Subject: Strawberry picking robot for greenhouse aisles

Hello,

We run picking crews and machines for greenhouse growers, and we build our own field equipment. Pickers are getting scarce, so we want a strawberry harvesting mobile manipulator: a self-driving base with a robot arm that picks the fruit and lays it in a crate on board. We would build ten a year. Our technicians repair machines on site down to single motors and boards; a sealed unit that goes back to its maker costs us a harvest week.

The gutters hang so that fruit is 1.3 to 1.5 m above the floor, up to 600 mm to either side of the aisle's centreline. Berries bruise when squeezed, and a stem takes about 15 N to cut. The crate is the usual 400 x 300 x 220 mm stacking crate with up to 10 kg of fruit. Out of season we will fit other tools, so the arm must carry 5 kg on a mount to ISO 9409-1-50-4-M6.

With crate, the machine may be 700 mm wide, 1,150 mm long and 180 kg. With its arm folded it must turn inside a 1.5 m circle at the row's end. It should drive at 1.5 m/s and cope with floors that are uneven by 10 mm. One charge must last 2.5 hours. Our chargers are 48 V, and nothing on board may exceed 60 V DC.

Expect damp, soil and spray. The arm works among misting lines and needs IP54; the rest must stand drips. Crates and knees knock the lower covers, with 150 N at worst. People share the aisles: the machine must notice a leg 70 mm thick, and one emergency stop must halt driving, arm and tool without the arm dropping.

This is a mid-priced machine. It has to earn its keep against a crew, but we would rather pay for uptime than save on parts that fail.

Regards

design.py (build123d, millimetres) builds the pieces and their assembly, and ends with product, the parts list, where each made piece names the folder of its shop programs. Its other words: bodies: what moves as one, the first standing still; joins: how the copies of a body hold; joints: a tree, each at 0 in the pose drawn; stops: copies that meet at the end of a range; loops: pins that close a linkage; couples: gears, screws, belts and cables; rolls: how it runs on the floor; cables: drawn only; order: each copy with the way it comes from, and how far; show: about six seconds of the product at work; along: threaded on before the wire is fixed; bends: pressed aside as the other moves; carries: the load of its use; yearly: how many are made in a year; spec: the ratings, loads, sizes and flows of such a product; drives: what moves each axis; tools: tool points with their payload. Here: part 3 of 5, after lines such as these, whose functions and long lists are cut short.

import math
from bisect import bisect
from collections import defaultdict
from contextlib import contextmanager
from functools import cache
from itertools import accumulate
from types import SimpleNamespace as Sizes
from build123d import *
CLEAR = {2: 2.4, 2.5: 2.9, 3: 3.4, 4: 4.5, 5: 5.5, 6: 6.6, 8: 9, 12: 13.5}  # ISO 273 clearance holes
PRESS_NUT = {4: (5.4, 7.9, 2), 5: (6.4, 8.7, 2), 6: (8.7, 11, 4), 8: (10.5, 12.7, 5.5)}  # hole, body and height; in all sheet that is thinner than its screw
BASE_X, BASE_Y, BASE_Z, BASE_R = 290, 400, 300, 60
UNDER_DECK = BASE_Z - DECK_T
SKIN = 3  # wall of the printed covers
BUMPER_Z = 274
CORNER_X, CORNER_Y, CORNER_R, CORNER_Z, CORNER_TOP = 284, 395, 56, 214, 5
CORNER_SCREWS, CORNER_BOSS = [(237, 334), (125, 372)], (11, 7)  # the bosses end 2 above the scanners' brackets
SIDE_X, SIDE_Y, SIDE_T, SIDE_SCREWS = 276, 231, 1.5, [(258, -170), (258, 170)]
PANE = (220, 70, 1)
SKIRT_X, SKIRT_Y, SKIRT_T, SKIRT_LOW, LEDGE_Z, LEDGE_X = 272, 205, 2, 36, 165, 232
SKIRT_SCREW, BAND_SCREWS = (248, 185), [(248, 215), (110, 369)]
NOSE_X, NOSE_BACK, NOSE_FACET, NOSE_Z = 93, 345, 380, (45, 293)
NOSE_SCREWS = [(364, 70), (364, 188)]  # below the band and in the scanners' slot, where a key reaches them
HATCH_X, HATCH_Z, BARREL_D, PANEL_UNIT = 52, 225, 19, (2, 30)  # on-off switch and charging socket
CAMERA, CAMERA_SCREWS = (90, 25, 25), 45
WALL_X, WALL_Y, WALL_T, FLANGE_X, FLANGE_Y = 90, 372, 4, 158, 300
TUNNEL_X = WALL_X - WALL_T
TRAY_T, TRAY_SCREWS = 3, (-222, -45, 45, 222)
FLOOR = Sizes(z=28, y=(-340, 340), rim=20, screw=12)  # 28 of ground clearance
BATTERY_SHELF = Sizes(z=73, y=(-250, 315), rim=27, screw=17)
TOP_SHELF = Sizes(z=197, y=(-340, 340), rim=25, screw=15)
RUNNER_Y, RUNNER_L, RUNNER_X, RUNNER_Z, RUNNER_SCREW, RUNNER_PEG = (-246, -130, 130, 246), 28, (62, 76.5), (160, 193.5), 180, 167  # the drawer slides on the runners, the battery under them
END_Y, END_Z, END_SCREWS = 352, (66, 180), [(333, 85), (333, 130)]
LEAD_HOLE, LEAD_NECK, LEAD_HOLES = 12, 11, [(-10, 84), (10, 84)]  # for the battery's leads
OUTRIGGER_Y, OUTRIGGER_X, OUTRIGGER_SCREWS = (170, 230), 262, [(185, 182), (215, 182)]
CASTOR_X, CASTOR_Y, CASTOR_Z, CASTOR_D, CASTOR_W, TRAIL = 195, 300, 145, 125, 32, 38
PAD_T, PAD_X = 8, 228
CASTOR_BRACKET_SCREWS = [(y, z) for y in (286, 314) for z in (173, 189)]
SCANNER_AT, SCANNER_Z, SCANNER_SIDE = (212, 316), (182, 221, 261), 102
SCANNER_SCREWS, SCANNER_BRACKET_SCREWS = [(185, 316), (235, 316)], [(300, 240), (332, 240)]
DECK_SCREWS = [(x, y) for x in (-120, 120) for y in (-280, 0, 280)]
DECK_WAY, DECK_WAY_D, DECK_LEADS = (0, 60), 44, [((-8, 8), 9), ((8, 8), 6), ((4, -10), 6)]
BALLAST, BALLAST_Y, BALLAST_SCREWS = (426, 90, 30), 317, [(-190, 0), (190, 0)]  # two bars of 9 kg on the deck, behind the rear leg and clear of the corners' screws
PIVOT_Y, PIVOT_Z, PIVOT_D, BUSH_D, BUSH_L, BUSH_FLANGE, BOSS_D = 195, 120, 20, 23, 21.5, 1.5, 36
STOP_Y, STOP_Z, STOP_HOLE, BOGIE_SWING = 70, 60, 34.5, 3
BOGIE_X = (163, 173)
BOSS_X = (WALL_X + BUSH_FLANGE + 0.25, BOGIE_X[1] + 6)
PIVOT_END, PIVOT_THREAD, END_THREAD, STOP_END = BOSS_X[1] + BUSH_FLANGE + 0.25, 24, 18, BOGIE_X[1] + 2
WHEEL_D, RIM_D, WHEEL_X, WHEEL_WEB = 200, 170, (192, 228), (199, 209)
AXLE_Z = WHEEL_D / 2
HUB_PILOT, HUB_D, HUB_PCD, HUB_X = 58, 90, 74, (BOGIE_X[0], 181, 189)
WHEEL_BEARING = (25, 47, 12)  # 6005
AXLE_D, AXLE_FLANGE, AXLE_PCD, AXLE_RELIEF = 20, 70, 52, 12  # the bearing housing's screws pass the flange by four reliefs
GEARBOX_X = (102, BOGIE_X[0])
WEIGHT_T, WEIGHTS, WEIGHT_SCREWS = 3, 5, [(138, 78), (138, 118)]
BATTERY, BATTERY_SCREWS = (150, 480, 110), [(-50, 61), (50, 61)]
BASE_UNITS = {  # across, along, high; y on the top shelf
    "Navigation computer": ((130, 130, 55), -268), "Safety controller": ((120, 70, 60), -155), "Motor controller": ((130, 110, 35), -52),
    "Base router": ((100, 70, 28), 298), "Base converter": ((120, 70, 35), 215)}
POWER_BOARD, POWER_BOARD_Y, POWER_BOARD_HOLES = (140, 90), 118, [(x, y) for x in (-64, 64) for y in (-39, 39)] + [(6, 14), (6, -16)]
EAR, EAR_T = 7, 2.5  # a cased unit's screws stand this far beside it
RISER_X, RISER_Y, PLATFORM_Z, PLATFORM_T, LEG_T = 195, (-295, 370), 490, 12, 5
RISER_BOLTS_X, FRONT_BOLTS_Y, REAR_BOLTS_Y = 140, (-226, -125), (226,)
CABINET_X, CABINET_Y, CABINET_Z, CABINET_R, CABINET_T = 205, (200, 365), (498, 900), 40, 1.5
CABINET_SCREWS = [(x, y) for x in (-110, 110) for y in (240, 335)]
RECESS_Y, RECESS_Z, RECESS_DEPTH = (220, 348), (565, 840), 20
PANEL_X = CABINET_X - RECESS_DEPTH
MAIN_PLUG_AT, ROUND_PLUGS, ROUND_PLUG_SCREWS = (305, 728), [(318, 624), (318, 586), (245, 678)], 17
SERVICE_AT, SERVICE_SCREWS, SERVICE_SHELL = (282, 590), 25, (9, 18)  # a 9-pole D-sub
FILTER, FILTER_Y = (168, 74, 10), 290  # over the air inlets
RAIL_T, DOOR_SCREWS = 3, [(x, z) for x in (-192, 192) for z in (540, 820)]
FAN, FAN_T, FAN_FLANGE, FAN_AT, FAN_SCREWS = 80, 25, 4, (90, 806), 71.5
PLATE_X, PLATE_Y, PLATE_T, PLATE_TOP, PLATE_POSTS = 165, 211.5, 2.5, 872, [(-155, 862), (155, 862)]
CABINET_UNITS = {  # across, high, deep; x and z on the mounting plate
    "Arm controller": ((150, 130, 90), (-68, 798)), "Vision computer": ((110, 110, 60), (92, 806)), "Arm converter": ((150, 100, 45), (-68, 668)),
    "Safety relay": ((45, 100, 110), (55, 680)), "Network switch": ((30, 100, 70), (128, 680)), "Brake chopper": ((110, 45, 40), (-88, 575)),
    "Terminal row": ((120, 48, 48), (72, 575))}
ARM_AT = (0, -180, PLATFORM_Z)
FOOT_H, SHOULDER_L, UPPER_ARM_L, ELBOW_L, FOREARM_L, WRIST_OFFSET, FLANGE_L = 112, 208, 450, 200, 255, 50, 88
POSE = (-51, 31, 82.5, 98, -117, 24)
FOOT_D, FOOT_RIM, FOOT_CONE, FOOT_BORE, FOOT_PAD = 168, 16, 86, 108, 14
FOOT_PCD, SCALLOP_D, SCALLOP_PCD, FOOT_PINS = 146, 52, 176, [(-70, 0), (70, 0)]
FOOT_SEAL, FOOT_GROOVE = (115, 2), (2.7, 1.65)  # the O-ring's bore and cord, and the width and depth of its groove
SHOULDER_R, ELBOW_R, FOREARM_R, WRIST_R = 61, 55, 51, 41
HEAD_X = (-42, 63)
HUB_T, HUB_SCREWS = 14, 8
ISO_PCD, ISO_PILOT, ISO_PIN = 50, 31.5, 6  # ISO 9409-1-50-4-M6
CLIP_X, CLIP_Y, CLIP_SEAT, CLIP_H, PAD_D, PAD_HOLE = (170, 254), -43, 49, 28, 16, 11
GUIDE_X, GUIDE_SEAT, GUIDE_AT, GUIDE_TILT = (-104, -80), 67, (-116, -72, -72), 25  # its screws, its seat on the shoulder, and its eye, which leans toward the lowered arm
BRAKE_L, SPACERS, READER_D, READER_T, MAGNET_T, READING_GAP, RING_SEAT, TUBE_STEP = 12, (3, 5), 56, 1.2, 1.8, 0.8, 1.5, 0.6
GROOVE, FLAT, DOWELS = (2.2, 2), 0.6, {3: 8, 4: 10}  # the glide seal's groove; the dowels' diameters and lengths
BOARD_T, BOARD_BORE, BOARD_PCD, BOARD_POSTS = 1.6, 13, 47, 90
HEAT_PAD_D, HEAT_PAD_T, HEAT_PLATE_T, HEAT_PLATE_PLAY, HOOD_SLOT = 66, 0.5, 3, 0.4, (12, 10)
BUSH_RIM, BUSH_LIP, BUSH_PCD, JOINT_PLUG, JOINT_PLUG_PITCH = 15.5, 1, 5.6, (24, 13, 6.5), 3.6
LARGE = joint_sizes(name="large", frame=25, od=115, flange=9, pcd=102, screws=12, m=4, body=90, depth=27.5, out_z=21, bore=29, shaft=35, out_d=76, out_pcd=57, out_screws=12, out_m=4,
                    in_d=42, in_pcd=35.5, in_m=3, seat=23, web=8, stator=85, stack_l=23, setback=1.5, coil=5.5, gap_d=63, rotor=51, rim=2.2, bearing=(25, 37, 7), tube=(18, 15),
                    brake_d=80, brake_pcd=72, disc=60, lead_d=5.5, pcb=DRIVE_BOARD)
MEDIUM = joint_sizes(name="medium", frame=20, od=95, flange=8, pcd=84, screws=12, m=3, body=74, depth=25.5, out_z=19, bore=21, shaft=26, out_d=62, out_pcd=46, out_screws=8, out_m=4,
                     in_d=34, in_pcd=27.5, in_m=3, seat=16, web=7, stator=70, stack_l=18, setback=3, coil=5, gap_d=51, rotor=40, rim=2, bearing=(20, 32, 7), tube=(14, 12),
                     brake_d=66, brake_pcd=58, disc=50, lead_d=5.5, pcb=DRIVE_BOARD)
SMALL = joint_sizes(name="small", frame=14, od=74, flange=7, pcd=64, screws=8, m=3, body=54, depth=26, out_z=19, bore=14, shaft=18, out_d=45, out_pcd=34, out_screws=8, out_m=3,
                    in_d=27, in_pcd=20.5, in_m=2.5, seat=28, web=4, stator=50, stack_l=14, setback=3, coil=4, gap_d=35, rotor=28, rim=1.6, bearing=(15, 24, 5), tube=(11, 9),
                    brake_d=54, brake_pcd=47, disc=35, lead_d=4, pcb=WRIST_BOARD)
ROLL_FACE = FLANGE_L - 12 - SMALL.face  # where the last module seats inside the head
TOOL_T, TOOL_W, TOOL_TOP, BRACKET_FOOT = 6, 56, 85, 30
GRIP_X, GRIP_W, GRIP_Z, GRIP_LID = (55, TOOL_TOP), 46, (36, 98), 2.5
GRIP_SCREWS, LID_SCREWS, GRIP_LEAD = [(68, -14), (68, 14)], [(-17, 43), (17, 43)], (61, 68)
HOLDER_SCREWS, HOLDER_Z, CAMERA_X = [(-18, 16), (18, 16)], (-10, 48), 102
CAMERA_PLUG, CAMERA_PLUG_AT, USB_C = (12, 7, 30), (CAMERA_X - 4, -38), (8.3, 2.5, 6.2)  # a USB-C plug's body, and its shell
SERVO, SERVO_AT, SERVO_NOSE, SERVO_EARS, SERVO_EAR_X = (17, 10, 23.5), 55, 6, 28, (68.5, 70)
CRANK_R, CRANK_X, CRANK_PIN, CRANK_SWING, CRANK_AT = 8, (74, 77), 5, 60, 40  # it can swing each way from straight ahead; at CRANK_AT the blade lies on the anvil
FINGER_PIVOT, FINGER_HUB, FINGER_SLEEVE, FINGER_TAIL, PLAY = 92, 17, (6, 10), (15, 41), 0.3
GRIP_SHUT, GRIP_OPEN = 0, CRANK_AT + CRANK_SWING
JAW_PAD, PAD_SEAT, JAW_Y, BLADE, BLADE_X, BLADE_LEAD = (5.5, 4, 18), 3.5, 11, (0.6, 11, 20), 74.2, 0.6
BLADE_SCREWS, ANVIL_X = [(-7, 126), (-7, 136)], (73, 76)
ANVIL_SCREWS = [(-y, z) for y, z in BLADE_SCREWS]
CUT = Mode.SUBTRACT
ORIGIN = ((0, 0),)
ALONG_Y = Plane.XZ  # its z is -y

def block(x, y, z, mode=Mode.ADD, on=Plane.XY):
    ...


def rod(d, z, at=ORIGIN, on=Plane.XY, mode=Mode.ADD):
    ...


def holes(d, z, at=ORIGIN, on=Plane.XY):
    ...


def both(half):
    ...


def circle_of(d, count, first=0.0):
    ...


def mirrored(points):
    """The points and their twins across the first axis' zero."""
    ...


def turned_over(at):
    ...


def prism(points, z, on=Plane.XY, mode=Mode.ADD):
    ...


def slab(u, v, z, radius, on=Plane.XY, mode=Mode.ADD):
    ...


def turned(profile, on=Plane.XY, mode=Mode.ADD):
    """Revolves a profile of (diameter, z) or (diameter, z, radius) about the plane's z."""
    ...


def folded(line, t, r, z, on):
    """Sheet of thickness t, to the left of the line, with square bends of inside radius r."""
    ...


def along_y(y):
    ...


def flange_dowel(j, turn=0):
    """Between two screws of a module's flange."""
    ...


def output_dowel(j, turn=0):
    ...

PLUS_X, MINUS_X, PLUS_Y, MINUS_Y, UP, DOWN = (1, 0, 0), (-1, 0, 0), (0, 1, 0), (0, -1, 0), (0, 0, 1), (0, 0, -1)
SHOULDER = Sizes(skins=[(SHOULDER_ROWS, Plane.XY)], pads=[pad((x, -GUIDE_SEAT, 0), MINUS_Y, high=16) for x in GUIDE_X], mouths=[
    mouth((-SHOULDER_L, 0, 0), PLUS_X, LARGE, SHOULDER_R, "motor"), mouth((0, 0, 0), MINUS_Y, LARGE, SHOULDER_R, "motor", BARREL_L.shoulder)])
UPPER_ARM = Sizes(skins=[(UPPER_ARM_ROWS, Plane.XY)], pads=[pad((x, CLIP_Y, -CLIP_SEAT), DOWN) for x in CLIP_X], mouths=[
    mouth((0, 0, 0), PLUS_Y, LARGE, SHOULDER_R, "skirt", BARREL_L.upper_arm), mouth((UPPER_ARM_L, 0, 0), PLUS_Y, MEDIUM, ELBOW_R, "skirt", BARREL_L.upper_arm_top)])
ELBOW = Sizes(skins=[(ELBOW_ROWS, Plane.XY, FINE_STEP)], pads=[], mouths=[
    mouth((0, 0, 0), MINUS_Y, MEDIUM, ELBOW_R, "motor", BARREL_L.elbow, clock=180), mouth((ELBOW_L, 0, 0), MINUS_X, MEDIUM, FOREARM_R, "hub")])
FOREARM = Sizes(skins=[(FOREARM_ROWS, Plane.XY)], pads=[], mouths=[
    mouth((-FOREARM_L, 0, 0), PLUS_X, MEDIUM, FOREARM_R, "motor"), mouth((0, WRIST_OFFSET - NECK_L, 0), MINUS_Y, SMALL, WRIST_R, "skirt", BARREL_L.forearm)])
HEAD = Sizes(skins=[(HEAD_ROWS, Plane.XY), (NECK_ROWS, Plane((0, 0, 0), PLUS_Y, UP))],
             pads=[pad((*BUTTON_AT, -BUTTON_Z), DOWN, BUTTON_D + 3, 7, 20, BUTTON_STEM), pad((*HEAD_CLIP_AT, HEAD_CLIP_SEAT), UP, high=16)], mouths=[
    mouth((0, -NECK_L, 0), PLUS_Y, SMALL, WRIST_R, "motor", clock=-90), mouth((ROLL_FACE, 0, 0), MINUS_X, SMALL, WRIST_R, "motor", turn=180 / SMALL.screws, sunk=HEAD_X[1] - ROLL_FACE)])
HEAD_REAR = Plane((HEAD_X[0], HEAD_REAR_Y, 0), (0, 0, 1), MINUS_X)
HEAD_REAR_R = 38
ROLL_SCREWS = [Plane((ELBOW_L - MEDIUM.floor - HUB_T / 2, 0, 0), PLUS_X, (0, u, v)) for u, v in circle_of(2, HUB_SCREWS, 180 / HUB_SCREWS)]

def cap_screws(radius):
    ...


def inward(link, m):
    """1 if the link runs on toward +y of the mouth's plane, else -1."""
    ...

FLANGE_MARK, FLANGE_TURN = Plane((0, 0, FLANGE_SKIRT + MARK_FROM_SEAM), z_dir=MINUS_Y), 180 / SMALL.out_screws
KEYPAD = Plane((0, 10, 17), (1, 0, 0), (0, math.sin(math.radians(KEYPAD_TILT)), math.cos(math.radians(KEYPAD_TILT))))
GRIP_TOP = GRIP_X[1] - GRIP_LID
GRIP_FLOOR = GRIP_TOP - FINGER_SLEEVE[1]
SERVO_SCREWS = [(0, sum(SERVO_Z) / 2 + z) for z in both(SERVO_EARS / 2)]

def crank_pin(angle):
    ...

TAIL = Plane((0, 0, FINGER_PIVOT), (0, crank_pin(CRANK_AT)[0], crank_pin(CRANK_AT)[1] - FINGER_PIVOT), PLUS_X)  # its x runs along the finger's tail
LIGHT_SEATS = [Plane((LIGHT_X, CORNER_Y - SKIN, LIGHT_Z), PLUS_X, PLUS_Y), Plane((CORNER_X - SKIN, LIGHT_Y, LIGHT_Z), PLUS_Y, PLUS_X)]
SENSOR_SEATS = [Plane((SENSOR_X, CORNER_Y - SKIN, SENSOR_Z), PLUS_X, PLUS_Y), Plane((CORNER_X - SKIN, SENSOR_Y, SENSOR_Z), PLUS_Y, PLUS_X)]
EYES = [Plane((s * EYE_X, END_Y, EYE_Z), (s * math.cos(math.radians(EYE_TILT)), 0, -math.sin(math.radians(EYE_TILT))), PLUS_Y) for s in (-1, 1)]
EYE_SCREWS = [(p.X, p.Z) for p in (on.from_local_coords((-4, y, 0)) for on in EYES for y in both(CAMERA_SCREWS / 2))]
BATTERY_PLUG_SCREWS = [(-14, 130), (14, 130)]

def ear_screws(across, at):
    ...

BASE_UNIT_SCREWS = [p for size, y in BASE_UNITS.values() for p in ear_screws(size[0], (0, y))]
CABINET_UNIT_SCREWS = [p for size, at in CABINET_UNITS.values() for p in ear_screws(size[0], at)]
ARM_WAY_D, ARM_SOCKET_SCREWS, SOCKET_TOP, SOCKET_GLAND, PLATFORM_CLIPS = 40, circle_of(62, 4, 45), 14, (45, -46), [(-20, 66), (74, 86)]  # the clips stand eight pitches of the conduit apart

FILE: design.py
def make_arm_socket():
    with BuildPart() as socket:
        slab(both(28), both(28), (-4, 0), 6)
        turned([(0, SOCKET_TOP), (ARM_WAY_D - 2, SOCKET_TOP), (ARM_WAY_D - 0.4, SOCKET_TOP - 1), (ARM_WAY_D - 0.4, -4), (44, -4), (44, -64, 8), (0, -64)])
        rod(28, (0, SOCKET_GLAND[0]), [(0, SOCKET_GLAND[1])], Plane.YZ)
        holes(CLEAR[4], (-4, 0), ARM_SOCKET_SCREWS)
    return socket.part


# ---- Cabinet
INSIDE_X, CABINET_FLOOR = CABINET_X - CABINET_T, CABINET_Z[0] + RAIL_T
CABINET_INSIDE_Y = (CABINET_Y[0] + CABINET_T, CABINET_Y[1] - CABINET_T)


def cabinet_plan(inset):
    x, top, r = CABINET_X - inset, CABINET_Z[1] - inset, CABINET_R - inset
    return [(-x, CABINET_Z[0]), (x, CABINET_Z[0]), (x, top, r), (-x, top, r)]


def make_cabinet_shell():
    with BuildPart() as shell:
        x, (low, top) = CABINET_X, CABINET_Z
        folded([(x, low), (x, top), (-x, top), (-x, low)], CABINET_T, CABINET_R - CABINET_T, along_y((CABINET_INSIDE_Y[0], CABINET_Y[1])), ALONG_Y)
        slab(RECESS_Y, RECESS_Z, (INSIDE_X, x), 3, Plane.YZ, CUT)
    return shell.part


def make_cabinet_front():
    with BuildPart() as front:
        prism(cabinet_plan(0), along_y((CABINET_Y[0], CABINET_INSIDE_Y[0])), ALONG_Y)
    return front.part


def make_cabinet_floor():
    with BuildPart() as floor:
        z = (CABINET_Z[0], CABINET_FLOOR)
        block(both(INSIDE_X), CABINET_INSIDE_Y, z)
        holes(CLEAR[6], z, CABINET_SCREWS)
        with Locations((0, FILTER_Y, CABINET_FLOOR)), GridLocations(14, 1, 11, 1):  # air inlets
            Box(6, 60, 2 * RAIL_T, mode=CUT)
    return floor.part


def make_filter_mat():
    with BuildPart() as mat:
        slab(both(FILTER[0] / 2), both(FILTER[1] / 2), (0, FILTER[2]), 8)
    return mat.part


def make_door_rail():
    with BuildPart() as rail:
        y = along_y((CABINET_INSIDE_Y[1] - RAIL_T, CABINET_INSIDE_Y[1]))
        block((INSIDE_X - 23, INSIDE_X), (DOOR_SCREWS[0][1] - 25, DOOR_SCREWS[1][1] + 25), y, on=ALONG_Y)
        holes(PRESS_NUT[4][0], y, DOOR_SCREWS[2:], ALONG_Y)
    return rail.part


FAN_HOLES = [(FAN_AT[0] + x, FAN_AT[1] + z) for x, z in circle_of(FAN_SCREWS * math.sqrt(2), 4, 45)]


def make_cabinet_door():
    with BuildPart() as door:
        y = along_y((CABINET_INSIDE_Y[1], CABINET_Y[1]))
        prism(cabinet_plan(CABINET_T + 0.5), y, ALONG_Y)
        holes(CLEAR[4], y, DOOR_SCREWS + FAN_HOLES, ALONG_Y)
        for z in range(-32, 33, 8):  # fan grille, too narrow for a finger
            half = math.sqrt(37 ** 2 - z ** 2)
            slab((FAN_AT[0] - half, FAN_AT[0] + half), (FAN_AT[1] + z - 2, FAN_AT[1] + z + 2), y, 2, ALONG_Y, CUT)
    return door.part


def make_fan():
    with BuildPart() as fan:
        for z in (0, FAN_T - FAN_FLANGE):
            slab(both(FAN / 2), both(FAN / 2), (z, z + FAN_FLANGE), 4)
        rod(FAN - 1, (0, FAN_T))
        holes(FAN - 3.6, (0, FAN_T))
        rod(35, (0, 22))
        for a in range(0, 360, 72):
            block((10, FAN / 2 - 1), both(1), (3, 20), on=Plane.XY.rotated((0, 0, a)))
        holes(4.3, (0, FAN_T), circle_of(FAN_SCREWS * math.sqrt(2), 4, 45))
    return fan.part


MAIN_GLAND = (-45, 36)  # below the plug's middle, and above the panel
MAIN_PLUG_SCREWS = [(MAIN_PLUG_AT[0], MAIN_PLUG_AT[1] + z) for z in both(55)]
HOOD_SIDE, HOOD_SCREWS = Plane((-20, 0, 0), MINUS_Y, MINUS_X), [(-48, 21), (21, 21)]
PANEL_SCREWS = [(y + v, z) for y, z in ROUND_PLUGS for v in both(ROUND_PLUG_SCREWS)] + [(SERVICE_AT[0], SERVICE_AT[1] + z) for z in both(SERVICE_SCREWS / 2)]


def make_socket_panel():
    t, x = CABINET_T, PANEL_X - CABINET_T
    (y0, y1), (z0, z1) = RECESS_Y, RECESS_Z
    with BuildPart() as panel:
        folded([(INSIDE_X, y1 + t), (x, y1 + t), (x, y0 - t), (INSIDE_X, y0 - t)], t, t, (z0 + 4, z1 - 4), Plane.XY)
        folded([(INSIDE_X, z1 + t), (x, z1 + t), (x, z0 - t), (INSIDE_X, z0 - t)], t, t, along_y((y0 + 4, y1 - 4)), ALONG_Y)
        slab((MAIN_PLUG_AT[0] - 15, MAIN_PLUG_AT[0] + 15), (MAIN_PLUG_AT[1] - 42, MAIN_PLUG_AT[1] + 42), (x, PANEL_X), 3, Plane.YZ, CUT)
        holes(CLEAR[4], (x, PANEL_X), MAIN_PLUG_SCREWS, Plane.YZ)
        holes(18, (x, PANEL_X), ROUND_PLUGS, Plane.YZ)
        slab(*([at + v for v in both(size / 2)] for at, size in zip(SERVICE_AT, SERVICE_SHELL)), (x, PANEL_X), 2, Plane.YZ, CUT)
        holes(CLEAR[3], (x, PANEL_X), PANEL_SCREWS, Plane.YZ)
    return panel.part


def make_main_plug():
    with BuildPart() as plug:
        slab(both(24), both(68), (0, 8), 5)
        slab(both(20), both(60), (8, 27), 6)
        rod(26, (27, MAIN_GLAND[1]), [(0, MAIN_GLAND[0])])
        rod(10, (20, 23), [(v, 17) for v in both(38)], Plane.YZ)
        holes(4, (0, 7), [(0, v) for v in both(55)])
        holes(4, (-8, 0), HOOD_SCREWS, HOOD_SIDE)
    return plug.part


def make_service_socket():
    with BuildPart() as socket:
        (w, h), posts = SERVICE_SHELL, [(0, v) for v in both(SERVICE_SCREWS / 2)]
        slab(both(6.3), both(15.5), (0, 1), 1.5)
        slab(both(w / 2), both(h / 2), (1, 7), 2.5)
        rod(5, (1, 6), posts)
        holes(3, (0, 6), posts)
    return socket.part


def make_round_plug():
    with BuildPart() as plug:
        slab(both(ROUND_PLUG_SCREWS + 5), both(12), (0, 6), 4)
        turned([(0, 6), (21, 6), (21, 30), (18, 32), (18, 48), (11, 58), (0, 58)])
        holes(3, (0, 6), [(u, 0) for u in both(ROUND_PLUG_SCREWS)])
    return plug.part


def make_mounting_plate():
    with BuildPart() as plate:
        folded([(PLATE_Y, PLATE_TOP), (PLATE_Y, CABINET_FLOOR), (352, CABINET_FLOOR)], PLATE_T, PLATE_T, both(PLATE_X), Plane.YZ)
        z = (CABINET_FLOOR, CABINET_FLOOR + PLATE_T)
        slab(both(FILTER[0] / 2 + 1), [FILTER_Y + y for y in both(FILTER[1] / 2 + 1)], z, 8, mode=CUT)
        holes(CLEAR[6], z, CABINET_SCREWS)
        holes(PRESS_NUT[4][0], along_y((PLATE_Y, PLATE_Y + PLATE_T)), CABINET_UNIT_SCREWS, ALONG_Y)
        holes(CLEAR[5] + 1, along_y((PLATE_Y, PLATE_Y + PLATE_T)), PLATE_POSTS, ALONG_Y)
    return plate.part

# ---- Where each copy stands, what it moves with, and the order in which it goes on
# Every screw into metal, except those in inserts, goes in with medium-strength thread locker.
# The joints' screws are class 10.9, tightened to 4.3 N m (M4) and 1.8 N m (M3), which the aged castings bear. By friction alone the outputs then pass 300, 160 and 65 N m.
places, bodies, joins, order = defaultdict(list), defaultdict(list, base=[]), [], []
joints, couples, loops, drives, stops, wheels, screw_kinds = [], [], [], [], [], [], {}
steps = [order]
HERE, HALF_TURN, OVER = Location(), Rot(0, 0, 180), Rot(180, 0, 0)


def point(frame, *p):
    return [round(v, 3) for v in (frame * Pos(*p)).position]


def way(frame, v=UP):
    return [round(c, 6) for c in (frame * Pos(*v)).position - frame.position]


def place(piece, at, body):
    places[piece].append(at)
    bodies[body].append(name := f"{piece}-{len(places[piece])}")
    return name


def step(copies, source=None, travel=60):
    steps[-1].append({"put": copies, "from": source, "travel": travel} if steps[-1] and source else {"put": copies})


def put(piece, at, body, source=UP, travel=60, join=None):
    """One copy, which comes from that way of its own frame."""
    step([name := place(piece, at, body)], way(at, source), travel)
    if join:
        joins.append([name, *join])
    return name


def put_all(piece, frames, body, source=UP, travel=30, join=None):
    step(names := [place(piece, at, body) for at in frames], way(frames[0], source), travel)
    joins.extend([name, *join] for name in names if join)
    return names


def screws(standard, m, length, frame, at, z, body):
    """Screws that bear at z of the frame, heads toward its +z."""
    piece = f"{dict(ISO4762='Cap', ISO7380='Button', ISO10642='Countersunk', ISO4017='Hexagon')[standard]} screw M{m}x{length}"
    screw_kinds[piece] = (standard, m, length)
    return put_all(piece, [frame * Pos(u, v, z) for u, v in at], body, UP, length + 2)


def by_path(*moves):
    """The last step goes in by several straight moves, given from its place outward."""
    steps[-1][-1] = {"put": steps[-1][-1]["put"], "path": [list(move) for move in moves]}


@contextmanager
def aside(name, source, travel):
    steps.append([])
    yield
    group = {"group": name, "steps": steps.pop()}
    steps[-1].append(group)
    step(["@" + name], source, travel)


def put_with_nuts(piece, at, source, travel, *rows):
    """A sheet piece, with its nuts clinched in first. A row is (m, frame, points, z): the nuts stand on z of the frame, toward its +z."""
    with aside(f"{piece.lower()} {len(places[piece]) + 1}", way(at, source), travel):
        sheet = put(piece, at, "base")
        for m, frame, points, z in rows:
            put_all(f"Press nut M{m}", [frame * Pos(u, v, z) for u, v in points], "base", UP, 10, (sheet, "press"))  # the sheet flows into the nut's knurl and groove, drawn as a plain shank
    return sheet


def hinge(name, on, moves, frame, span=None, axis=UP):
    joints.append({"name": name, "type": "hinge", "on": on, "moves": moves, "at": point(frame, 0, 0, 0), "axis": way(frame, axis), **({"range": list(span)} if span else {})})


def facing(side):
    """A frame whose z points out along x on that side, with u along y and v up."""
    return Plane((0, 0, 0), (0, side, 0), (side, 0, 0)).location


def on_side(side, at):
    return [(side * y, z) for y, z in at]


FROM_REAR = Plane((0, 0, 0), MINUS_X, PLUS_Y).location  # u is -x, v is up, z is y
FROM_FRONT = ALONG_Y.location


def castor(name, at, on):
    step([place("Castor race", at, on), place("Castor fork", at, f"{name} fork"), wheel := place("Castor wheel", at * Pos(0, TRAIL, CASTOR_D / 2), f"{name} wheel")], list(DOWN), 40)
    screws("ISO4017", 12, 25, at, ORIGIN, CASTOR_Z + PAD_T, on)
    hinge(f"{name} swivel", on, f"{name} fork", at * Pos(0, 0, CASTOR_Z))
    hinge(f"{name} wheel", f"{name} fork", f"{name} wheel", at * Pos(0, TRAIL, CASTOR_D / 2), axis=PLUS_X)
    wheels.append([f"{name} wheel", wheel])


def wheel_bearing(at, housing, body, wheel, travel):
    step([outer := place("Wheel bearing outer ring", at, body), inner := place("Wheel bearing inner ring", at, wheel)], way(at, DOWN), travel)
    joins.append([outer, housing, "press"])
    return inner


def bogie(side, name, stop_pin):
    body, wheel = f"{name} bogie", f"{name} wheel"
    pivot, axle = (Plane((0, y, z), (0, 0, -side), (side, 0, 0)).location for y, z in ((-PIVOT_Y, PIVOT_Z), (0, AXLE_Z)))
    shift = Pos(0 if side > 0 else -sum(BOGIE_X), 0, 0)
    with aside(body, [side, 0, 0], 200):
        plate = put("Bogie plate", shift, body)
        boss = put("Pivot boss", pivot, body, DOWN, 100, (plate, "weld"))  # MAG fillet welds
        put("Castor pad", Pos(0, 0, CASTOR_Z + PAD_T / 2) * Rot(0, 90 - 90 * side, 0), body, (0, 0, side), 30, (plate, "weld"))
        put("Pivot bush", pivot * Pos(0, 0, BOSS_X[0]), body, DOWN, 25, (boss, "press"))
        put("Pivot bush", pivot * Pos(0, 0, BOSS_X[1]) * OVER, body, DOWN, 25, (boss, "press"))
        for k in range(WEIGHTS):
            put("Traction weight", Pos(side * (BOGIE_X[1] + (k + 0.5) * WEIGHT_T) - WEIGHT_T / 2, 0, 0), body, (side, 0, 0), 20)
        screws("ISO7380", 6, 25, facing(side), on_side(side, WEIGHT_SCREWS), BOGIE_X[1] + WEIGHTS * WEIGHT_T, body)
        with aside(f"{name} hub", [side, 0, 0], 100):
            housing = put("Bearing housing", axle, body)
            outboard = wheel_bearing(axle * Pos(0, 0, HUB_X[0] + WHEEL_BEARING[2]), housing, body, wheel, 30)
            shaft = put("Axle", axle, wheel, UP, 100)  # a tube backs the inner ring
            inboard = wheel_bearing(axle * Pos(0, 0, HUB_X[0]), housing, body, wheel, 80)  # pressed by both rings at once
            joins.extend([race, shaft, "press"] for race in (outboard, inboard))
            put("Axle key", axle, wheel, PLUS_X, 10, (shaft, "press"))  # a P9 seat, drawn at its nominal width
        step([case := place("Gearmotor case", axle, body), output := place("Gearmotor output", axle, wheel)], way(axle, DOWN), 65)  # the axle centres it before it is screwed fast
        screws("ISO4762", 6, 30, axle, circle_of(HUB_PCD, 4, 45), HUB_X[1], body)
        put("Axle washer", axle * Pos(0, 0, GEARBOX_X[0] - 2), wheel, DOWN, 10)
        screws("ISO7380", 6, 16, axle * OVER, ORIGIN, 2 - GEARBOX_X[0], wheel)
        with aside(f"{name} drive wheel", [side, 0, 0], 40):
            rim = put("Wheel rim", axle, wheel)
            tyre = put("Tyre", axle, wheel, UP, 40, (rim, "glue"))
        put("Wheel ring", axle * Pos(0, 0, WHEEL_WEB[1]), wheel, UP, 25)
        screws("ISO4762", 6, 22, axle, circle_of(AXLE_PCD, 4), WHEEL_WEB[1] + WALL_T, wheel)
        castor(f"front {name} castor", Pos(side * CASTOR_X, -CASTOR_Y, 0), body)
    put("Pivot washer", pivot * Pos(0, 0, PIVOT_END), "base", UP, 10)
    screws("ISO4762", 8, 20, pivot, ORIGIN, PIVOT_END + 2, "base")
    hinge(body, "base", body, Pos(side * BOGIE_X[0], -PIVOT_Y, PIVOT_Z), both(BOGIE_SWING), PLUS_X)  # passive; the base rocks with it, so that every wheel stays on the floor
    stops.extend({"joint": body, "at": at, "between": [plate, stop_pin]} for at in both(BOGIE_SWING))
    hinge(wheel, body, wheel, Pos(side * sum(WHEEL_X) / 2, 0, AXLE_Z), axis=PLUS_X)
    drives.append({"joint": wheel, "by": [case, output], "rated": 17, "peak": 45, "speed": 1150, "brake": True})
    wheels.append([wheel, tyre])


def rim_nuts(points, turn=HERE, sides=(1, -1)):
    """Inside the rims of a piece that lies between the walls."""
    return [(5, turn * facing(side), on_side(side, points), TRAY_T - TUNNEL_X) for side in sides]


def tray_screws(tray):
    return [(y, tray.z + tray.screw) for y in TRAY_SCREWS]


def screw_trays(side, *trays):
    screws("ISO7380", 5, 10, facing(side), [p for tray in trays for p in tray_screws(tray)], WALL_X, "base")


def wall(side, at):
    inside, flange = facing(-side), WALL_T - UNDER_DECK
    put_with_nuts("Chassis wall", at, PLUS_X, 120, (8, inside, on_side(-side, CASTOR_BRACKET_SCREWS), -TUNNEL_X), (6, inside, mirrored(OUTRIGGER_SCREWS) + SCANNER_BRACKET_SCREWS, -TUNNEL_X),
                  (6, OVER, turned_over(p for p in DECK_SCREWS if side * p[0] > 0), flange), (8, OVER, [(side * RISER_BOLTS_X, -y) for y in FRONT_BOLTS_Y + REAR_BOLTS_Y], flange))
    put("Edge trim", at, "base", PLUS_X, 15)


def runners(turn):
    for y in RUNNER_Y:
        with aside(f"runner {len(places['Runner']) + 1}", way(turn, MINUS_X), 20):
            runner = put("Runner", turn * Pos(0, y, 0), "base")
            put("Insert M4", turn * facing(1) * Pos(y, RUNNER_SCREW, TUNNEL_X), "base", UP, 10, (runner, "press"))
    screws("ISO7380", 4, 10, turn * facing(1), [(y, RUNNER_SCREW) for y in RUNNER_Y], WALL_X, "base")


def chassis():
    put_with_nuts("Chassis floor", HERE, UP, 60, *rim_nuts(tray_screws(FLOOR)))
    wall(1, HERE)
    screw_trays(1, FLOOR)
    put_with_nuts("Battery shelf", HERE, MINUS_X, 30, *rim_nuts(tray_screws(BATTERY_SHELF)), (6, FROM_FRONT, BATTERY_SCREWS, TRAY_T - BATTERY_SHELF.y[1] - 10))
    screw_trays(1, BATTERY_SHELF)
    _, stop_pin = (put(piece, Plane((0, -y, z), DOWN, PLUS_X).location, "base", DOWN, 120) for piece, y, z in (("Pivot shaft", PIVOT_Y, PIVOT_Z), ("Stop pin", STOP_Y, STOP_Z)))
    wall(-1, HALF_TURN)
    screw_trays(-1, FLOOR, BATTERY_SHELF)
    for turn in (HERE, HALF_TURN):
        runners(turn)
    bogie(1, "left", stop_pin)
    bogie(-1, "right", stop_pin)
    for side, name in ((1, "left"), (-1, "right")):
        put("Castor bracket", HERE if side > 0 else Pos(0, 2 * CASTOR_Y, 0) * HALF_TURN, "base", PLUS_X, 30)
        screws("ISO7380", 8, 18, facing(side), on_side(side, CASTOR_BRACKET_SCREWS), WALL_X + PAD_T, "base")
        castor(f"rear {name} castor", Pos(side * CASTOR_X, CASTOR_Y, 0), "base")
    for turn in (HERE, HALF_TURN):
        for shift in (0, -sum(OUTRIGGER_Y)):
            put("Outrigger", turn * Pos(0, shift, 0), "base", PLUS_X, 200)
            screws("ISO7380", 6, 12, turn * Pos(0, shift, 0) * facing(1), OUTRIGGER_SCREWS, WALL_X + WALL_T, "base")
    for turn in (HERE, HALF_TURN):  # the scanners stand at the front left and the rear right
        at = turn * Pos(0, -2 * SCANNER_SCREWS[0][1], 0)
        put("Scanner bracket", at, "base", PLUS_X, 30)
        screws("ISO7380", 6, 12, at * facing(1), SCANNER_BRACKET_SCREWS, WALL_X + WALL_T, "base")
        put("Laser scanner", at, "base", PLUS_X, 150)
        screws("ISO7380", 5, 10, at, SCANNER_SCREWS, SCANNER_Z[2] + WALL_T, "base")
    put("Battery", HERE, "base", PLUS_Y, 560)
    screws("ISO7380", 6, 10, FROM_REAR, BATTERY_SCREWS, BATTERY_SHELF.y[1] + 13, "base")  # through the case's flange, below the cells
    top = TOP_SHELF.z + TRAY_T
    with aside("electronics drawer", list(PLUS_Y), 760):  # like the battery, it comes out at the rear, with the top module in place
        put_with_nuts("Top shelf", HERE, UP, 60, *rim_nuts(tray_screws(TOP_SHELF), sides=[-1]), (4, OVER, turned_over(BASE_UNIT_SCREWS), -TOP_SHELF.z))
        for name, (size, y) in BASE_UNITS.items():
            put(name, Pos(0, y, top), "base", UP, 40)
            screws("ISO7380", 4, 8, HERE, ear_screws(size[0], (0, y)), top + EAR_T, "base")
        board = Pos(0, POWER_BOARD_Y, top)
        put_all("Spacer 8", [board * Pos(x, y, 0) for x, y in POWER_BOARD_HOLES], "base")
        put("Power board", board * Pos(0, 0, 8), "base", UP, 30)
        screws("ISO4762", 3, 14, board, POWER_BOARD_HOLES, 8 + BOARD_T, "base")
    screw_trays(1, TOP_SHELF)
    for k, turn in enumerate((HERE, HALF_TURN), 1):
        put("Window plug", turn, "base", PLUS_X, 15, (f"Edge trim-{k}", "press"))
    for turn, end in ((HERE, "Rear hatch"), (HALF_TURN, "Nose")):
        with aside(f"{end.lower()} plate", way(turn, PLUS_Y), 60):
            plate = put_with_nuts("End plate", turn, UP, 60, *rim_nuts(END_SCREWS, turn))
            if end == "Rear hatch":
                put_all("Lead grommet", [FROM_REAR * Pos(x, z, END_Y) for x, z in LEAD_HOLES], "base", MINUS_Y, 30, (plate, "snap"))
            for piece, at in ([("Depth camera", on.location) for on in EYES] if end == "Nose" else [("Battery plug", HERE)]):
                put(piece, turn * at, "base", UP if end == "Nose" else PLUS_Y, 20)
            screws("ISO4762", 3, *((6, turn * FROM_FRONT, EYE_SCREWS) if end == "Nose" else (10, FROM_FRONT, BATTERY_PLUG_SCREWS)), TRAY_T - END_Y, "base")
        for side in (1, -1):
            screws("ISO7380", 5, 10, turn * facing(side), on_side(side, END_SCREWS), WALL_X, "base")


CORNERS = [(turn, hand) for turn in (HERE, HALF_TURN) for hand in (1, -1)]
HAND = {1: "A", -1: "B"}


def flipped(on, hand):
    flip = lambda v: (hand * v.X, v.Y, v.Z)
    return Plane(flip(on.origin), flip(on.x_dir), flip(on.z_dir)).location


def covers():
    for turn, end in ((HERE, "Rear hatch"), (HALF_TURN, "Nose")):
        with aside(end.lower(), way(turn, PLUS_Y), 70):
            cover = put(end, turn, "base")
            put_all("Insert M4", [turn * Pos(x, y, LEDGE_Z) for x, y in mirrored(BAND_SCREWS[1:])], "base", UP, 10, (cover, "press"))  # knurled and melted in, as are all inserts
            for piece, x in (("On-off switch", HATCH_X), ("Charging socket", -HATCH_X)) * (end == "Rear hatch"):
                put(piece, at := FROM_REAR * Pos(x, HATCH_Z, BASE_Y), "base", UP, 35)
                put("Panel nut", at * Pos(0, 0, -SKIN) * OVER, "base", UP, 30)
        for side in (1, -1):
            screws("ISO7380", 4, 8, turn * facing(side), on_side(side, NOSE_SCREWS), NOSE_X + 0.2, "base")
    for turn in (HERE, HALF_TURN):
        put("Side skirt", turn, "base", PLUS_X, 60)
        screws("ISO7380", 4, 6, turn, [(SKIRT_SCREW[0], y) for y in both(SKIRT_SCREW[1])], LEDGE_Z + SKIRT_T, "base")
    for turn, hand in CORNERS:
        put(f"Skirt corner {HAND[hand]}", turn, "base", (hand * 0.7071, 0.7071, 0), 120)
        screws("ISO7380", 4, 8, turn, [(hand * x, y) for x, y in BAND_SCREWS], LEDGE_Z + SKIN, "base")
    with aside("deck", list(UP), 120):
        deck = put("Deck", HERE, "base")
        put("Deck grommet", Pos(*DECK_WAY, BASE_Z), "base", UP, 15, (deck, "snap"))
    screws("ISO10642", 6, 14, HERE, DECK_SCREWS, BASE_Z, "base")
    for k, (turn, hand) in enumerate(CORNERS):
        bosses = [(hand * x, y) for x, y in CORNER_SCREWS]
        with aside(f"corner {k + 1}", way(turn, (hand * 0.7071, 0.7071, 0)), 120):
            cover = put(f"Corner cover {HAND[hand]}", turn, "base")
            put_all("Insert M4", [turn * Pos(x, y, BUMPER_Z) for x, y in bosses], "base", UP, 10, (cover, "press"))
            for piece, seats in (("Corner light", LIGHT_SEATS), ("Proximity sensor", SENSOR_SEATS)):
                for on in seats:
                    put(piece, turn * flipped(on, hand), "base", DOWN, 12, (cover, "glue"))
            put(f"Bumper {HAND[hand]}", turn, "base", UP, 30)
        screws("ISO10642", 4, 30, turn, bosses, BASE_Z, "base")
    for turn in (HERE, HALF_TURN):
        cover = put_with_nuts("Side cover", turn, PLUS_X, 50, (4, turn * OVER, SIDE_SCREWS, SIDE_T - UNDER_DECK))
        screws("ISO10642", 4, 10, turn, SIDE_SCREWS, BASE_Z, "base")
        put("Side pane", turn * facing(1) * Pos(0, CORNER_Z + 2 + PANE[1] / 2, SIDE_X), "base", UP, 10, (cover, "glue"))
    for k in range(2):
        put("Ballast bar", Pos(0, BALLAST_Y, BASE_Z + k * BALLAST[2]), "base", UP, 40)
    screws("ISO4762", 6, 70, Pos(0, BALLAST_Y, 0), BALLAST_SCREWS, BASE_Z + 2 * BALLAST[2], "base")


def dowel(d, frame, at, z, body, holder):
    """Pressed by half its length into the face at z of the frame."""
    put(f"Dowel {d}", frame * Pos(*at[0], z - DOWELS[d] / 2), body, UP, DOWELS[d], (holder, "press"))


def dowel_for_output(j, joint, body, link):
    """Pressed into the bare link, on an anvil, by a punch that stops at its height. It slips into the reducer's output, so no press loads that bearing."""
    dowel(j.out_m, BOLTED_TO[joint] * OVER, turned_over(output_dowel(j)), -j.face, body, link)


def on_module(j, at):
    """The frame of a module's board."""
    return at * Pos(0, 0, j.board) * Rot(0, 180, 0)


def module(j, at, holder, follower, name, turning):
    """Builds a joint module aside and screws it into its link. All behind the bearing comes off again by six screws."""
    size, rotor = j.name.capitalize(), f"{name} rotor"
    down, board = way(at, DOWN), on_module(j, at)
    with aside(f"{name} module", way(at), 110):
        housing = put(f"{size} motor housing", at, holder)
        dowel(j.m, at, flange_dowel(j), j.seat, holder, housing)
        dowel(j.m, at * OVER, turned_over(flange_dowel(j)), 0, holder, housing)
        put(f"{size} joint seal", at * Pos(0, 0, j.seat / 2), holder, UP, 20)
        step([stator := place(f"{size} stator", at, holder), place(f"{size} windings", at, holder)], way(at), 80)
        joins.append([stator, housing, "glue"])
        with aside(f"{name} gear", way(at), 110):
            step([place(f"{size} reducer housing", at, holder), output := place(f"{size} reducer output", BOLTED_TO[name], follower), wave := place(f"{size} reducer input", at, rotor)])
            shaft = put(f"{size} rotor shaft", at, rotor, DOWN, 10)
            screws("ISO4762", j.in_m, 8, at * OVER, circle_of(j.in_pcd, 3), 4 - j.input, rotor)
            magnets = put(f"{size} rotor", at, rotor, DOWN, 60, (shaft, "glue"))
            tube = put(f"{size} cable tube", at, follower, UP, 130, (output, "glue"))
        seat = at * Pos(0, 0, j.back)
        step([outer := place(f"{size} bearing outer ring", seat, holder), inner := place(f"{size} bearing inner ring", seat, rotor)], down, 40)
        joins.extend([[outer, housing, "glue"], [inner, shaft, "press"]])  # the outer ring slips in with retaining compound, which leaves the bearing its play
        step([place(f"{size} brake", at, holder), hub := place(f"{size} brake disc", at, rotor)], down, 30)
        joins.append([hub, shaft, "glue"])
        screws("ISO4762", 2.5, 12, at * OVER, turned_over(circle_of(j.brake_pcd, 3, 30)), 7 - j.back, holder)
        put(f"{size} motor encoder ring", at, rotor, DOWN, 15, (shaft, "glue"))
        put(f"{size} output encoder ring", at, follower, DOWN, 15, (tube, "glue"))
        put(f"{size} encoder reader", at, holder, DOWN, 15)
        posts = circle_of(BOARD_PCD, 3, BOARD_POSTS)
        if j.cooled:
            put(f"{size} heat plate", board * Pos(0, 0, -HEAT_PAD_T - HEAT_PLATE_T), holder, UP, 15)
            put("Heat pad", board * Pos(0, 0, -HEAT_PAD_T), holder, UP, 15)
        else:
            put_all("Spacer 5", [at * Pos(u, v, j.board) for u, v in posts], holder, DOWN, 10)
        with aside(f"{name} board", down, 15):
            pcb = put(j.pcb.name, board, holder)
            put("Board bush", board * Pos(0, 0, BOARD_T), holder, UP, 10, (pcb, "snap"))
        screws("ISO4762", 2.5, 10 if j.cooled else 12, board, posts, BOARD_T, holder)
    screws("ISO4762", j.m, 5 * math.ceil((j.seat + j.flange + 2 * j.m) / 5), at, circle_of(j.pcd, j.screws), j.seat + j.flange, holder)
    hinge(rotor, holder, rotor, at)
    couples.append({"follows": rotor, "drive": name, "ratio": -100 * turning, "between": [wave, output], "unit": True})
    drives.append({"joint": name, "by": [stator, magnets], **RATINGS[j.name], "brake": True})


def output_screws(j, at, body, length, first=0):
    screws("ISO4762", j.out_m, length, at, circle_of(j.out_pcd, j.out_screws, first), j.face + j.web, body)


def cap(piece, at, radius, body, seal):
    with aside(f"{piece.lower()} {len(places[piece]) + 1}", way(at), 30):
        put(piece, at, body)
        put(seal, at * Pos(0, 0, -2.1), body, DOWN, 10)
    screws("ISO4762", 3, 8, at, cap_screws(radius), 2, body)


def behind(link, m):
    """The frame of the module that a motor mouth holds."""
    return link * m.on.location * Rot(0, 0, m.clock) * OVER


# Motor torque x 100 x 65 % is 156, 81 and 27 N m; the reducers' own average and peak are lower, and stand here. The motors run at 2000, 2400 and 3000 rpm.
RATINGS = {"large": {"rated": 140, "peak": 204, "speed": 120}, "medium": {"rated": 64, "peak": 107, "speed": 144}, "small": {"rated": 11, "peak": 28, "speed": 180}}
# Each way from the upright arm; the elbow's ends 5 mm before its links meet.
# The outer conduit lets each of shoulder, elbow, roll and bend through all of it; like any outer lead it is taut when roll and bend wind it up together.
# While the tool's leads are on, the controller keeps the waist to -135 .. 65 and the flange to -20 .. 270.
RANGES = (180, 90, 135, 180, 180, 360)

FOOT_AT = Pos(*ARM_AT)
SHOULDER_AT = FOOT_AT * Pos(0, 0, FOOT_H + SHOULDER_L) * Rot(0, 0, POSE[0]) * Rot(0, -90, 0)
UPPER_ARM_AT = SHOULDER_AT * Rot(0, POSE[1], 0)
ELBOW_AT = UPPER_ARM_AT * Pos(UPPER_ARM_L, 0, 0) * Rot(0, POSE[2], 0)
FOREARM_AT = ELBOW_AT * Pos(ELBOW_L + FOREARM_L, 0, 0) * Rot(POSE[3], 0, 0)
HEAD_AT = FOREARM_AT * Pos(0, WRIST_OFFSET, 0) * Rot(0, POSE[4], 0)
TOOL_AT = HEAD_AT * Plane((FLANGE_L, 0, 0), PLUS_Y, PLUS_X).location * Rot(0, 0, POSE[5])
WAIST_AT, LIFT_AT, FOLD_AT = behind(SHOULDER_AT, SHOULDER.mouths[0]), behind(SHOULDER_AT, SHOULDER.mouths[1]), behind(ELBOW_AT, ELBOW.mouths[0])
ROLL_AT, BEND_AT, SPIN_AT = behind(FOREARM_AT, FOREARM.mouths[0]), behind(HEAD_AT, HEAD.mouths[0]), behind(HEAD_AT, HEAD.mouths[1])
# A module is clocked to the link that holds it, and its output to the link that is bolted on
BOLTED_TO = {"waist": FOOT_AT * Pos(0, 0, FOOT_H) * OVER, "shoulder": UPPER_ARM_AT * UPPER_ARM.mouths[0].on.location, "elbow": UPPER_ARM_AT * UPPER_ARM.mouths[1].on.location,
             "forearm roll": ELBOW_AT * ELBOW.mouths[1].on.location, "wrist bend": FOREARM_AT * FOREARM.mouths[1].on.location, "flange roll": TOOL_AT * Pos(0, 0, ROLL_FACE - FLANGE_L) * Rot(0, 0, FLANGE_TURN)}

# The joint plugs, by their bodies. A module's pigtails end in them: they are mated outside, at a mouth or under a cap, and stowed with their slack.
SKIRTS = {"shoulder": (UPPER_ARM_AT, UPPER_ARM, 0, "upper arm"), "elbow": (UPPER_ARM_AT, UPPER_ARM, 1, "upper arm"), "wrist bend": (FOREARM_AT, FOREARM, 1, "forearm")}


def under_cap(joint):
    """A frame in the middle under the cap of that joint's skirt, with y toward the link, and the radius of the loop that the leads make there."""
    at, link, k, _ = SKIRTS[joint]
    m = link.mouths[k]
    return at * m.on.offset(m.length).location * Rot(0, 0, 90 - 90 * inward(link, m)), 0.76 * (m.opening / 2 - 3)


def stowed(joint):
    frame, r = under_cap(joint)
    return frame * Plane((0, -0.75 * r, 0), MINUS_X, PLUS_Y).location


PLUGS_AT = {"foot": FOOT_AT * Pos(0, 6, SOCKET_TOP - PLATFORM_T + JOINT_PLUG[2] / 2), "shoulder": SHOULDER_AT * Plane((-96, -24, 26), PLUS_X, UP).location,
            "elbow": ELBOW_AT * Plane((106, -24, -22), PLUS_X, UP).location, "head": HEAD_AT * Plane((-40, -4, 2), PLUS_Y, PLUS_X).location}


def clip(at, body):
    name = put("Conduit clip", at, body, UP, 10)
    screws("ISO7380", 4, 12, at, ORIGIN, 4, body)
    return name


def arm():
    out = BOLTED_TO
    with aside("arm", list(UP), 40):
        put("Shoulder", SHOULDER_AT, "shoulder")
        put("Joint plug", PLUGS_AT["shoulder"], "shoulder", MINUS_X, 140)
        module(LARGE, WAIST_AT, "shoulder", "base", "waist", 1)
        with aside("foot", list(DOWN), 60):
            foot = put("Foot", FOOT_AT, "base")
            dowel_for_output(LARGE, "waist", "base", foot)
        output_screws(LARGE, out["waist"], "base", 14)
        module(LARGE, LIFT_AT, "shoulder", "upper arm", "shoulder", 1)
        with aside("upper arm link", way(UPPER_ARM_AT, PLUS_Y), 160):
            upper_arm = put("Upper arm", UPPER_ARM_AT, "upper arm")
            dowel_for_output(LARGE, "shoulder", "upper arm", upper_arm)
            dowel_for_output(MEDIUM, "elbow", "upper arm", upper_arm)
        output_screws(LARGE, out["shoulder"], "upper arm", 14)
        with aside("elbow link", way(UPPER_ARM_AT, MINUS_Y), 160):
            put("Elbow", ELBOW_AT, "elbow")
            put("Joint plug", PLUGS_AT["elbow"], "elbow", PLUS_X, 120)
            module(MEDIUM, FOLD_AT, "elbow", "upper arm", "elbow", -1)
        output_screws(MEDIUM, out["elbow"], "upper arm", 12)
        with aside("forearm link", way(ELBOW_AT, PLUS_X), 70):
            forearm = put("Forearm", FOREARM_AT, "forearm")
            dowel_for_output(SMALL, "wrist bend", "forearm", forearm)
            module(MEDIUM, ROLL_AT, "forearm", "elbow", "forearm roll", 1)
            with aside("roll hub", way(out["forearm roll"]), 20):
                hub = put("Roll hub", out["forearm roll"], "elbow")
                dowel_for_output(MEDIUM, "forearm roll", "elbow", hub)
            screws("ISO4762", MEDIUM.out_m, 18, out["forearm roll"], circle_of(MEDIUM.out_pcd, MEDIUM.out_screws), MEDIUM.floor + HUB_T, "elbow")
        for on in ROLL_SCREWS:
            screws("ISO10642", 3, 10, ELBOW_AT * on.location, ORIGIN, FOREARM_R, "elbow")  # hub and screws are set in sealing compound
        with aside("wrist", way(FOREARM_AT, PLUS_Y), 70):
            head = put("Wrist head", HEAD_AT, "wrist")
            module(SMALL, BEND_AT, "wrist", "forearm", "wrist bend", 1)
            module(SMALL, SPIN_AT, "wrist", "flange", "flange roll", 1)
            put("Light ring", TOOL_AT * Pos(0, 0, HEAD_X[1] - FLANGE_L), "wrist", UP, 30, (head, "glue"))  # a tinted ring, without lamps
            with aside("tool flange", way(TOOL_AT), 30):
                flange = put("Tool flange", TOOL_AT * Pos(0, 0, ROLL_FACE - FLANGE_L), "flange")
                dowel_for_output(SMALL, "flange roll", "flange", flange)
                put("Flange pin", TOOL_AT * Pos(ISO_PCD / 2, 0, -7), "flange", UP, 15, (flange, "press"))
            output_screws(SMALL, out["flange roll"], "flange", 10)
            put("Enable button", HEAD_AT * HEAD.pads[0].on.location, "wrist", UP, 20, (head, "glue"))
            put("Joint plug", PLUGS_AT["head"], "wrist", DOWN, 20)
            cap("Head cap", HEAD_AT * HEAD_REAR.location, HEAD_REAR_R, "wrist", "Head cap seal")
            put("Keypad", HEAD_AT * HEAD_REAR.location * KEYPAD.location, "wrist", UP, 10, ("Head cap-1", "glue"))
        output_screws(SMALL, out["wrist bend"], "forearm", 10)
        for joint, (*_, body) in SKIRTS.items():
            put("Joint plug", stowed(joint), body, PLUS_Y, 20)
        for at, m, size, body in ((SHOULDER_AT, SHOULDER.mouths[1], "Large", "shoulder"), (UPPER_ARM_AT, UPPER_ARM.mouths[0], "Large", "upper arm"), (UPPER_ARM_AT, UPPER_ARM.mouths[1], "Medium", "upper arm"),
                                  (ELBOW_AT, ELBOW.mouths[0], "Medium", "elbow"), (FOREARM_AT, FOREARM.mouths[1], "Small", "forearm")):
            cap(f"{size} cap", at * m.on.offset(m.length).location, m.r, body, f"{size} cap seal")
        put("Foot seal", FOOT_AT * Pos(0, 0, FOOT_GROOVE[1] - FOOT_SEAL[1] / 2), "base", DOWN, 10)  # greased, so that it stays in its groove
    for u, v in circle_of(FOOT_PCD, 4, 45):
        screws("ISO4762", 8, 25, FOOT_AT, [(u, v)], FOOT_PAD, "base")
        by_path((0, 0, 27), (0.4 * u, 0.4 * v, 0), (0, 0, 110), (5 * u, 0, 0))
    chain = ("base", "shoulder", "upper arm", "elbow", "forearm", "wrist", "flange")
    frames = (FOOT_AT * Pos(0, 0, FOOT_H), LIFT_AT, FOLD_AT, ROLL_AT * OVER, BEND_AT * OVER, TOOL_AT)
    for k, name in enumerate(BOLTED_TO):
        zero = POSE[k] + 90 * (k == 0)  # the waist's zero looks forward
        hinge(name, chain[k], chain[k + 1], frames[k], (-RANGES[k] - zero, RANGES[k] - zero))
    clips = [clip(UPPER_ARM_AT * p.on.location, "upper arm") for p in UPPER_ARM.pads]
    conduit = put("Arm conduit", UPPER_ARM_AT * Pos(0, CLIP_Y, -CLIP_SEAT - CLIP_H), "upper arm", DOWN, 40)
    joins.extend([conduit, name, "snap"] for name in clips)
    clip(HEAD_AT * HEAD.pads[1].on.location, "wrist")
    put("Conduit guide", SHOULDER_AT, "shoulder", MINUS_Y, 20)
    screws("ISO7380", 4, 12, SHOULDER_AT * FROM_FRONT, [(x, 0) for x in GUIDE_X], GUIDE_SEAT + 4, "shoulder")

def tool():
    at, lying, pin = TOOL_AT, TOOL_AT * Plane.YZ.location, crank_pin(CRANK_AT)
    with aside("gripper", way(at), 40):
        put("Tool plate", at, "flange")
        with aside("bracket", way(at), 20):
            bracket = put("Tool bracket", at, "flange")
            put_all("Insert M3", [lying * Pos(u, v, TOOL_TOP) for u, v in HOLDER_SCREWS], "flange", UP, 10, (bracket, "press"))
        with aside("gripper head", way(at), 20):
            body = put("Gripper body", at, "flange")
            put_all("Insert M3", [at * Pos(u, v, GRIP_Z[0]) * OVER for u, v in GRIP_SCREWS], "flange", UP, 10, (body, "press"))
            put_all("Insert M3", [lying * Pos(u, v, GRIP_TOP) for u, v in LID_SCREWS] + [lying * Pos(0, FINGER_PIVOT, GRIP_FLOOR)], "flange", UP, 20, (body, "press"))
            put("Jaw pad", at * Pos(0, PAD_SEAT - JAW_PAD[1] / 2, 0), "flange", MINUS_Y, 10, (body, "glue"))
            anvil = put("Anvil", at, "flange", PLUS_X, 10)
            put_all("Anvil screw", [lying * Pos(u, v, ANVIL_X[1]) for u, v in ANVIL_SCREWS], "flange", UP, 12)
            step([case := place("Servo case", at, "flange"), output := place("Servo output", at, "crank")], way(lying), 30)
            put_all("Tapping screw", [lying * Pos(u, v, SERVO_EAR_X[1]) for u, v in SERVO_SCREWS], "flange", UP, 15)
            put("Spacer 3", lying * Pos(*pin, CRANK_X[1]), "crank", UP, 10)
            screws("ISO7380", 2.5, 6, lying, [pin], CRANK_X[1] + SPACERS[0], "crank")
            with aside("finger", way(lying), 30):
                finger = put("Finger", at, "finger")
                put("Jaw pad", at * Pos(0, JAW_PAD[1] / 2 - PAD_SEAT, 0), "finger", PLUS_Y, 10, (finger, "glue"))
            blade = put("Blade", at, "finger", MINUS_Y, 15)
            put_all("Tapping screw", [lying * Pos(u, v, BLADE_X + BLADE[0]) for u, v in BLADE_SCREWS], "finger", UP, 10)
            put("Finger sleeve", lying * Pos(0, FINGER_PIVOT, GRIP_FLOOR), "flange", UP, 15)
            put("Gripper lid", at, "flange", PLUS_X, 10)
            screws("ISO10642", 3, 8, lying, LID_SCREWS, GRIP_X[1], "flange")
            screws("ISO10642", 3, 20, lying, [(0, FINGER_PIVOT)], GRIP_X[1], "flange")
        screws("ISO4762", 3, 40, at * OVER, turned_over(GRIP_SCREWS), 0, "flange")
        with aside("camera", way(lying), 20):
            put("Camera holder", at, "flange")
            camera = put("Depth camera", at * Pos(CAMERA_X, 0, HOLDER_Z[1]), "flange", UP, 10)
            put("Camera plug", at * Pos(*CAMERA_PLUG_AT, HOLDER_Z[1]), "flange", DOWN, 10, (camera, "press"))  # gripped by the socket's springs
            screws("ISO4762", 3, 8, at * OVER, [(CAMERA_X - 4, y) for y in both(CAMERA_SCREWS / 2)], 5 - HOLDER_Z[1], "flange")
        screws("ISO4762", 3, 10, lying, HOLDER_SCREWS, TOOL_TOP + 4, "flange")
    screws("ISO10642", 6, 14, at, circle_of(ISO_PCD, 4, 45), TOOL_T, "flange")
    hinge("gripper", "flange", "crank", lying * Pos(0, SERVO_AT, CRANK_X[0]), (GRIP_SHUT, GRIP_OPEN), DOWN)
    stops.append({"joint": "gripper", "at": GRIP_SHUT, "between": [blade, anvil]})
    hinge("finger", "flange", "finger", lying * Pos(0, FINGER_PIVOT, GRIP_FLOOR))
    loops.append({"between": ["finger", "crank"], "type": "slot", "at": point(lying, *pin, CRANK_X[1] + 2), "axis": way(lying), "along": way(at, TAIL.x_dir)})
    drives.append({"joint": "gripper", "by": [case, output], "rated": 0.15, "peak": 0.45, "speed": 500})


def cabinet():
    put_all("Cabinet spacer", [Pos(x, y, PLATFORM_Z) for x, y in CABINET_SCREWS], "base")
    with aside("cabinet", list(UP), 30):
        shell = put("Cabinet shell", HERE, "base")  # TIG welds, ground flush outside
        put("Socket panel", HERE, "base", MINUS_X, 30, (shell, "weld"))
        with aside("front wall", list(MINUS_Y), 20):
            front = put("Cabinet front", HERE, "base")
            put_all("Weld post", [FROM_REAR * Pos(x, z, CABINET_INSIDE_Y[0]) for x, z in PLATE_POSTS], "base", UP, 15, (front, "weld"))  # stud welded
        joins.append([front, shell, "weld"])
        put("Cabinet floor", HERE, "base", DOWN, 20, (shell, "weld"))
        for turn, at in ((HERE, DOOR_SCREWS[2:]), (Pos(0, 2 * CABINET_INSIDE_Y[1] - RAIL_T, 0) * HALF_TURN, DOOR_SCREWS[:2])):
            joins.append([put_with_nuts("Door rail", turn, MINUS_X, 30, (4, FROM_FRONT, at, RAIL_T - CABINET_INSIDE_Y[1])), shell, "weld"])  # on its inner side only
        with aside("main plug", list(PLUS_X), 40):
            put("Main plug", hood := facing(1) * Pos(*MAIN_PLUG_AT, PANEL_X), "base")
            screws("ISO7380", 4, 6, hood * HOOD_SIDE.location, HOOD_SCREWS, 0, "base")
        put("Service socket", facing(1) * Pos(*SERVICE_AT, PANEL_X), "base", UP, 40)
        for piece, at in zip(("Supply plug", "Round plug", "Round plug"), ROUND_PLUGS):
            put(piece, facing(1) * Pos(*at, PANEL_X), "base", UP, 40)
        screws("ISO7380", 4, 6, facing(-1), on_side(-1, MAIN_PLUG_SCREWS), CABINET_T - PANEL_X, "base")
        by_path((-12, 0, 0), (0, 160, 0))
        screws("ISO7380", 3, 6, facing(-1), on_side(-1, PANEL_SCREWS), CABINET_T - PANEL_X, "base")
        by_path((-12, 0, 0), (0, 160, 0))
        put_with_nuts("Mounting plate", HERE, PLUS_Y, 170, (4, FROM_FRONT, CABINET_UNIT_SCREWS, -PLATE_Y))
        screws("ISO7380", 5, 10, FROM_REAR, PLATE_POSTS, PLATE_Y + PLATE_T, "base")
    screws("ISO4762", 6, 25, HERE, CABINET_SCREWS, CABINET_FLOOR + PLATE_T, "base")
    put("Filter mat", Pos(0, FILTER_Y, CABINET_FLOOR), "base", UP, 15, ("Cabinet floor-1", "rests"))
    for name, (size, (x, z)) in CABINET_UNITS.items():
        put(name, FROM_REAR * Pos(-x, z, PLATE_Y + PLATE_T), "base", UP, 160)
        screws("ISO7380", 4, 8, FROM_REAR, ear_screws(size[0], (-x, z)), PLATE_Y + PLATE_T + EAR_T, "base")
    with aside("door", list(PLUS_Y), 40):
        put("Cabinet door", HERE, "base")
        put("Fan", FROM_FRONT * Pos(*FAN_AT, -CABINET_INSIDE_Y[1]), "base", UP, 20)
        screws("ISO7380", 4, 12, FROM_REAR, [(-x, z) for x, z in FAN_HOLES], CABINET_Y[1], "base")
        for x, z in FAN_HOLES:
            put("Fan nut", FROM_FRONT * Pos(x, z, FAN_FLANGE - CABINET_INSIDE_Y[1]), "base")
            by_path((0, -7, 0), (x - FAN_AT[0], 0, z - FAN_AT[1]))
    screws("ISO7380", 4, 8, FROM_REAR, DOOR_SCREWS, CABINET_Y[1], "base")
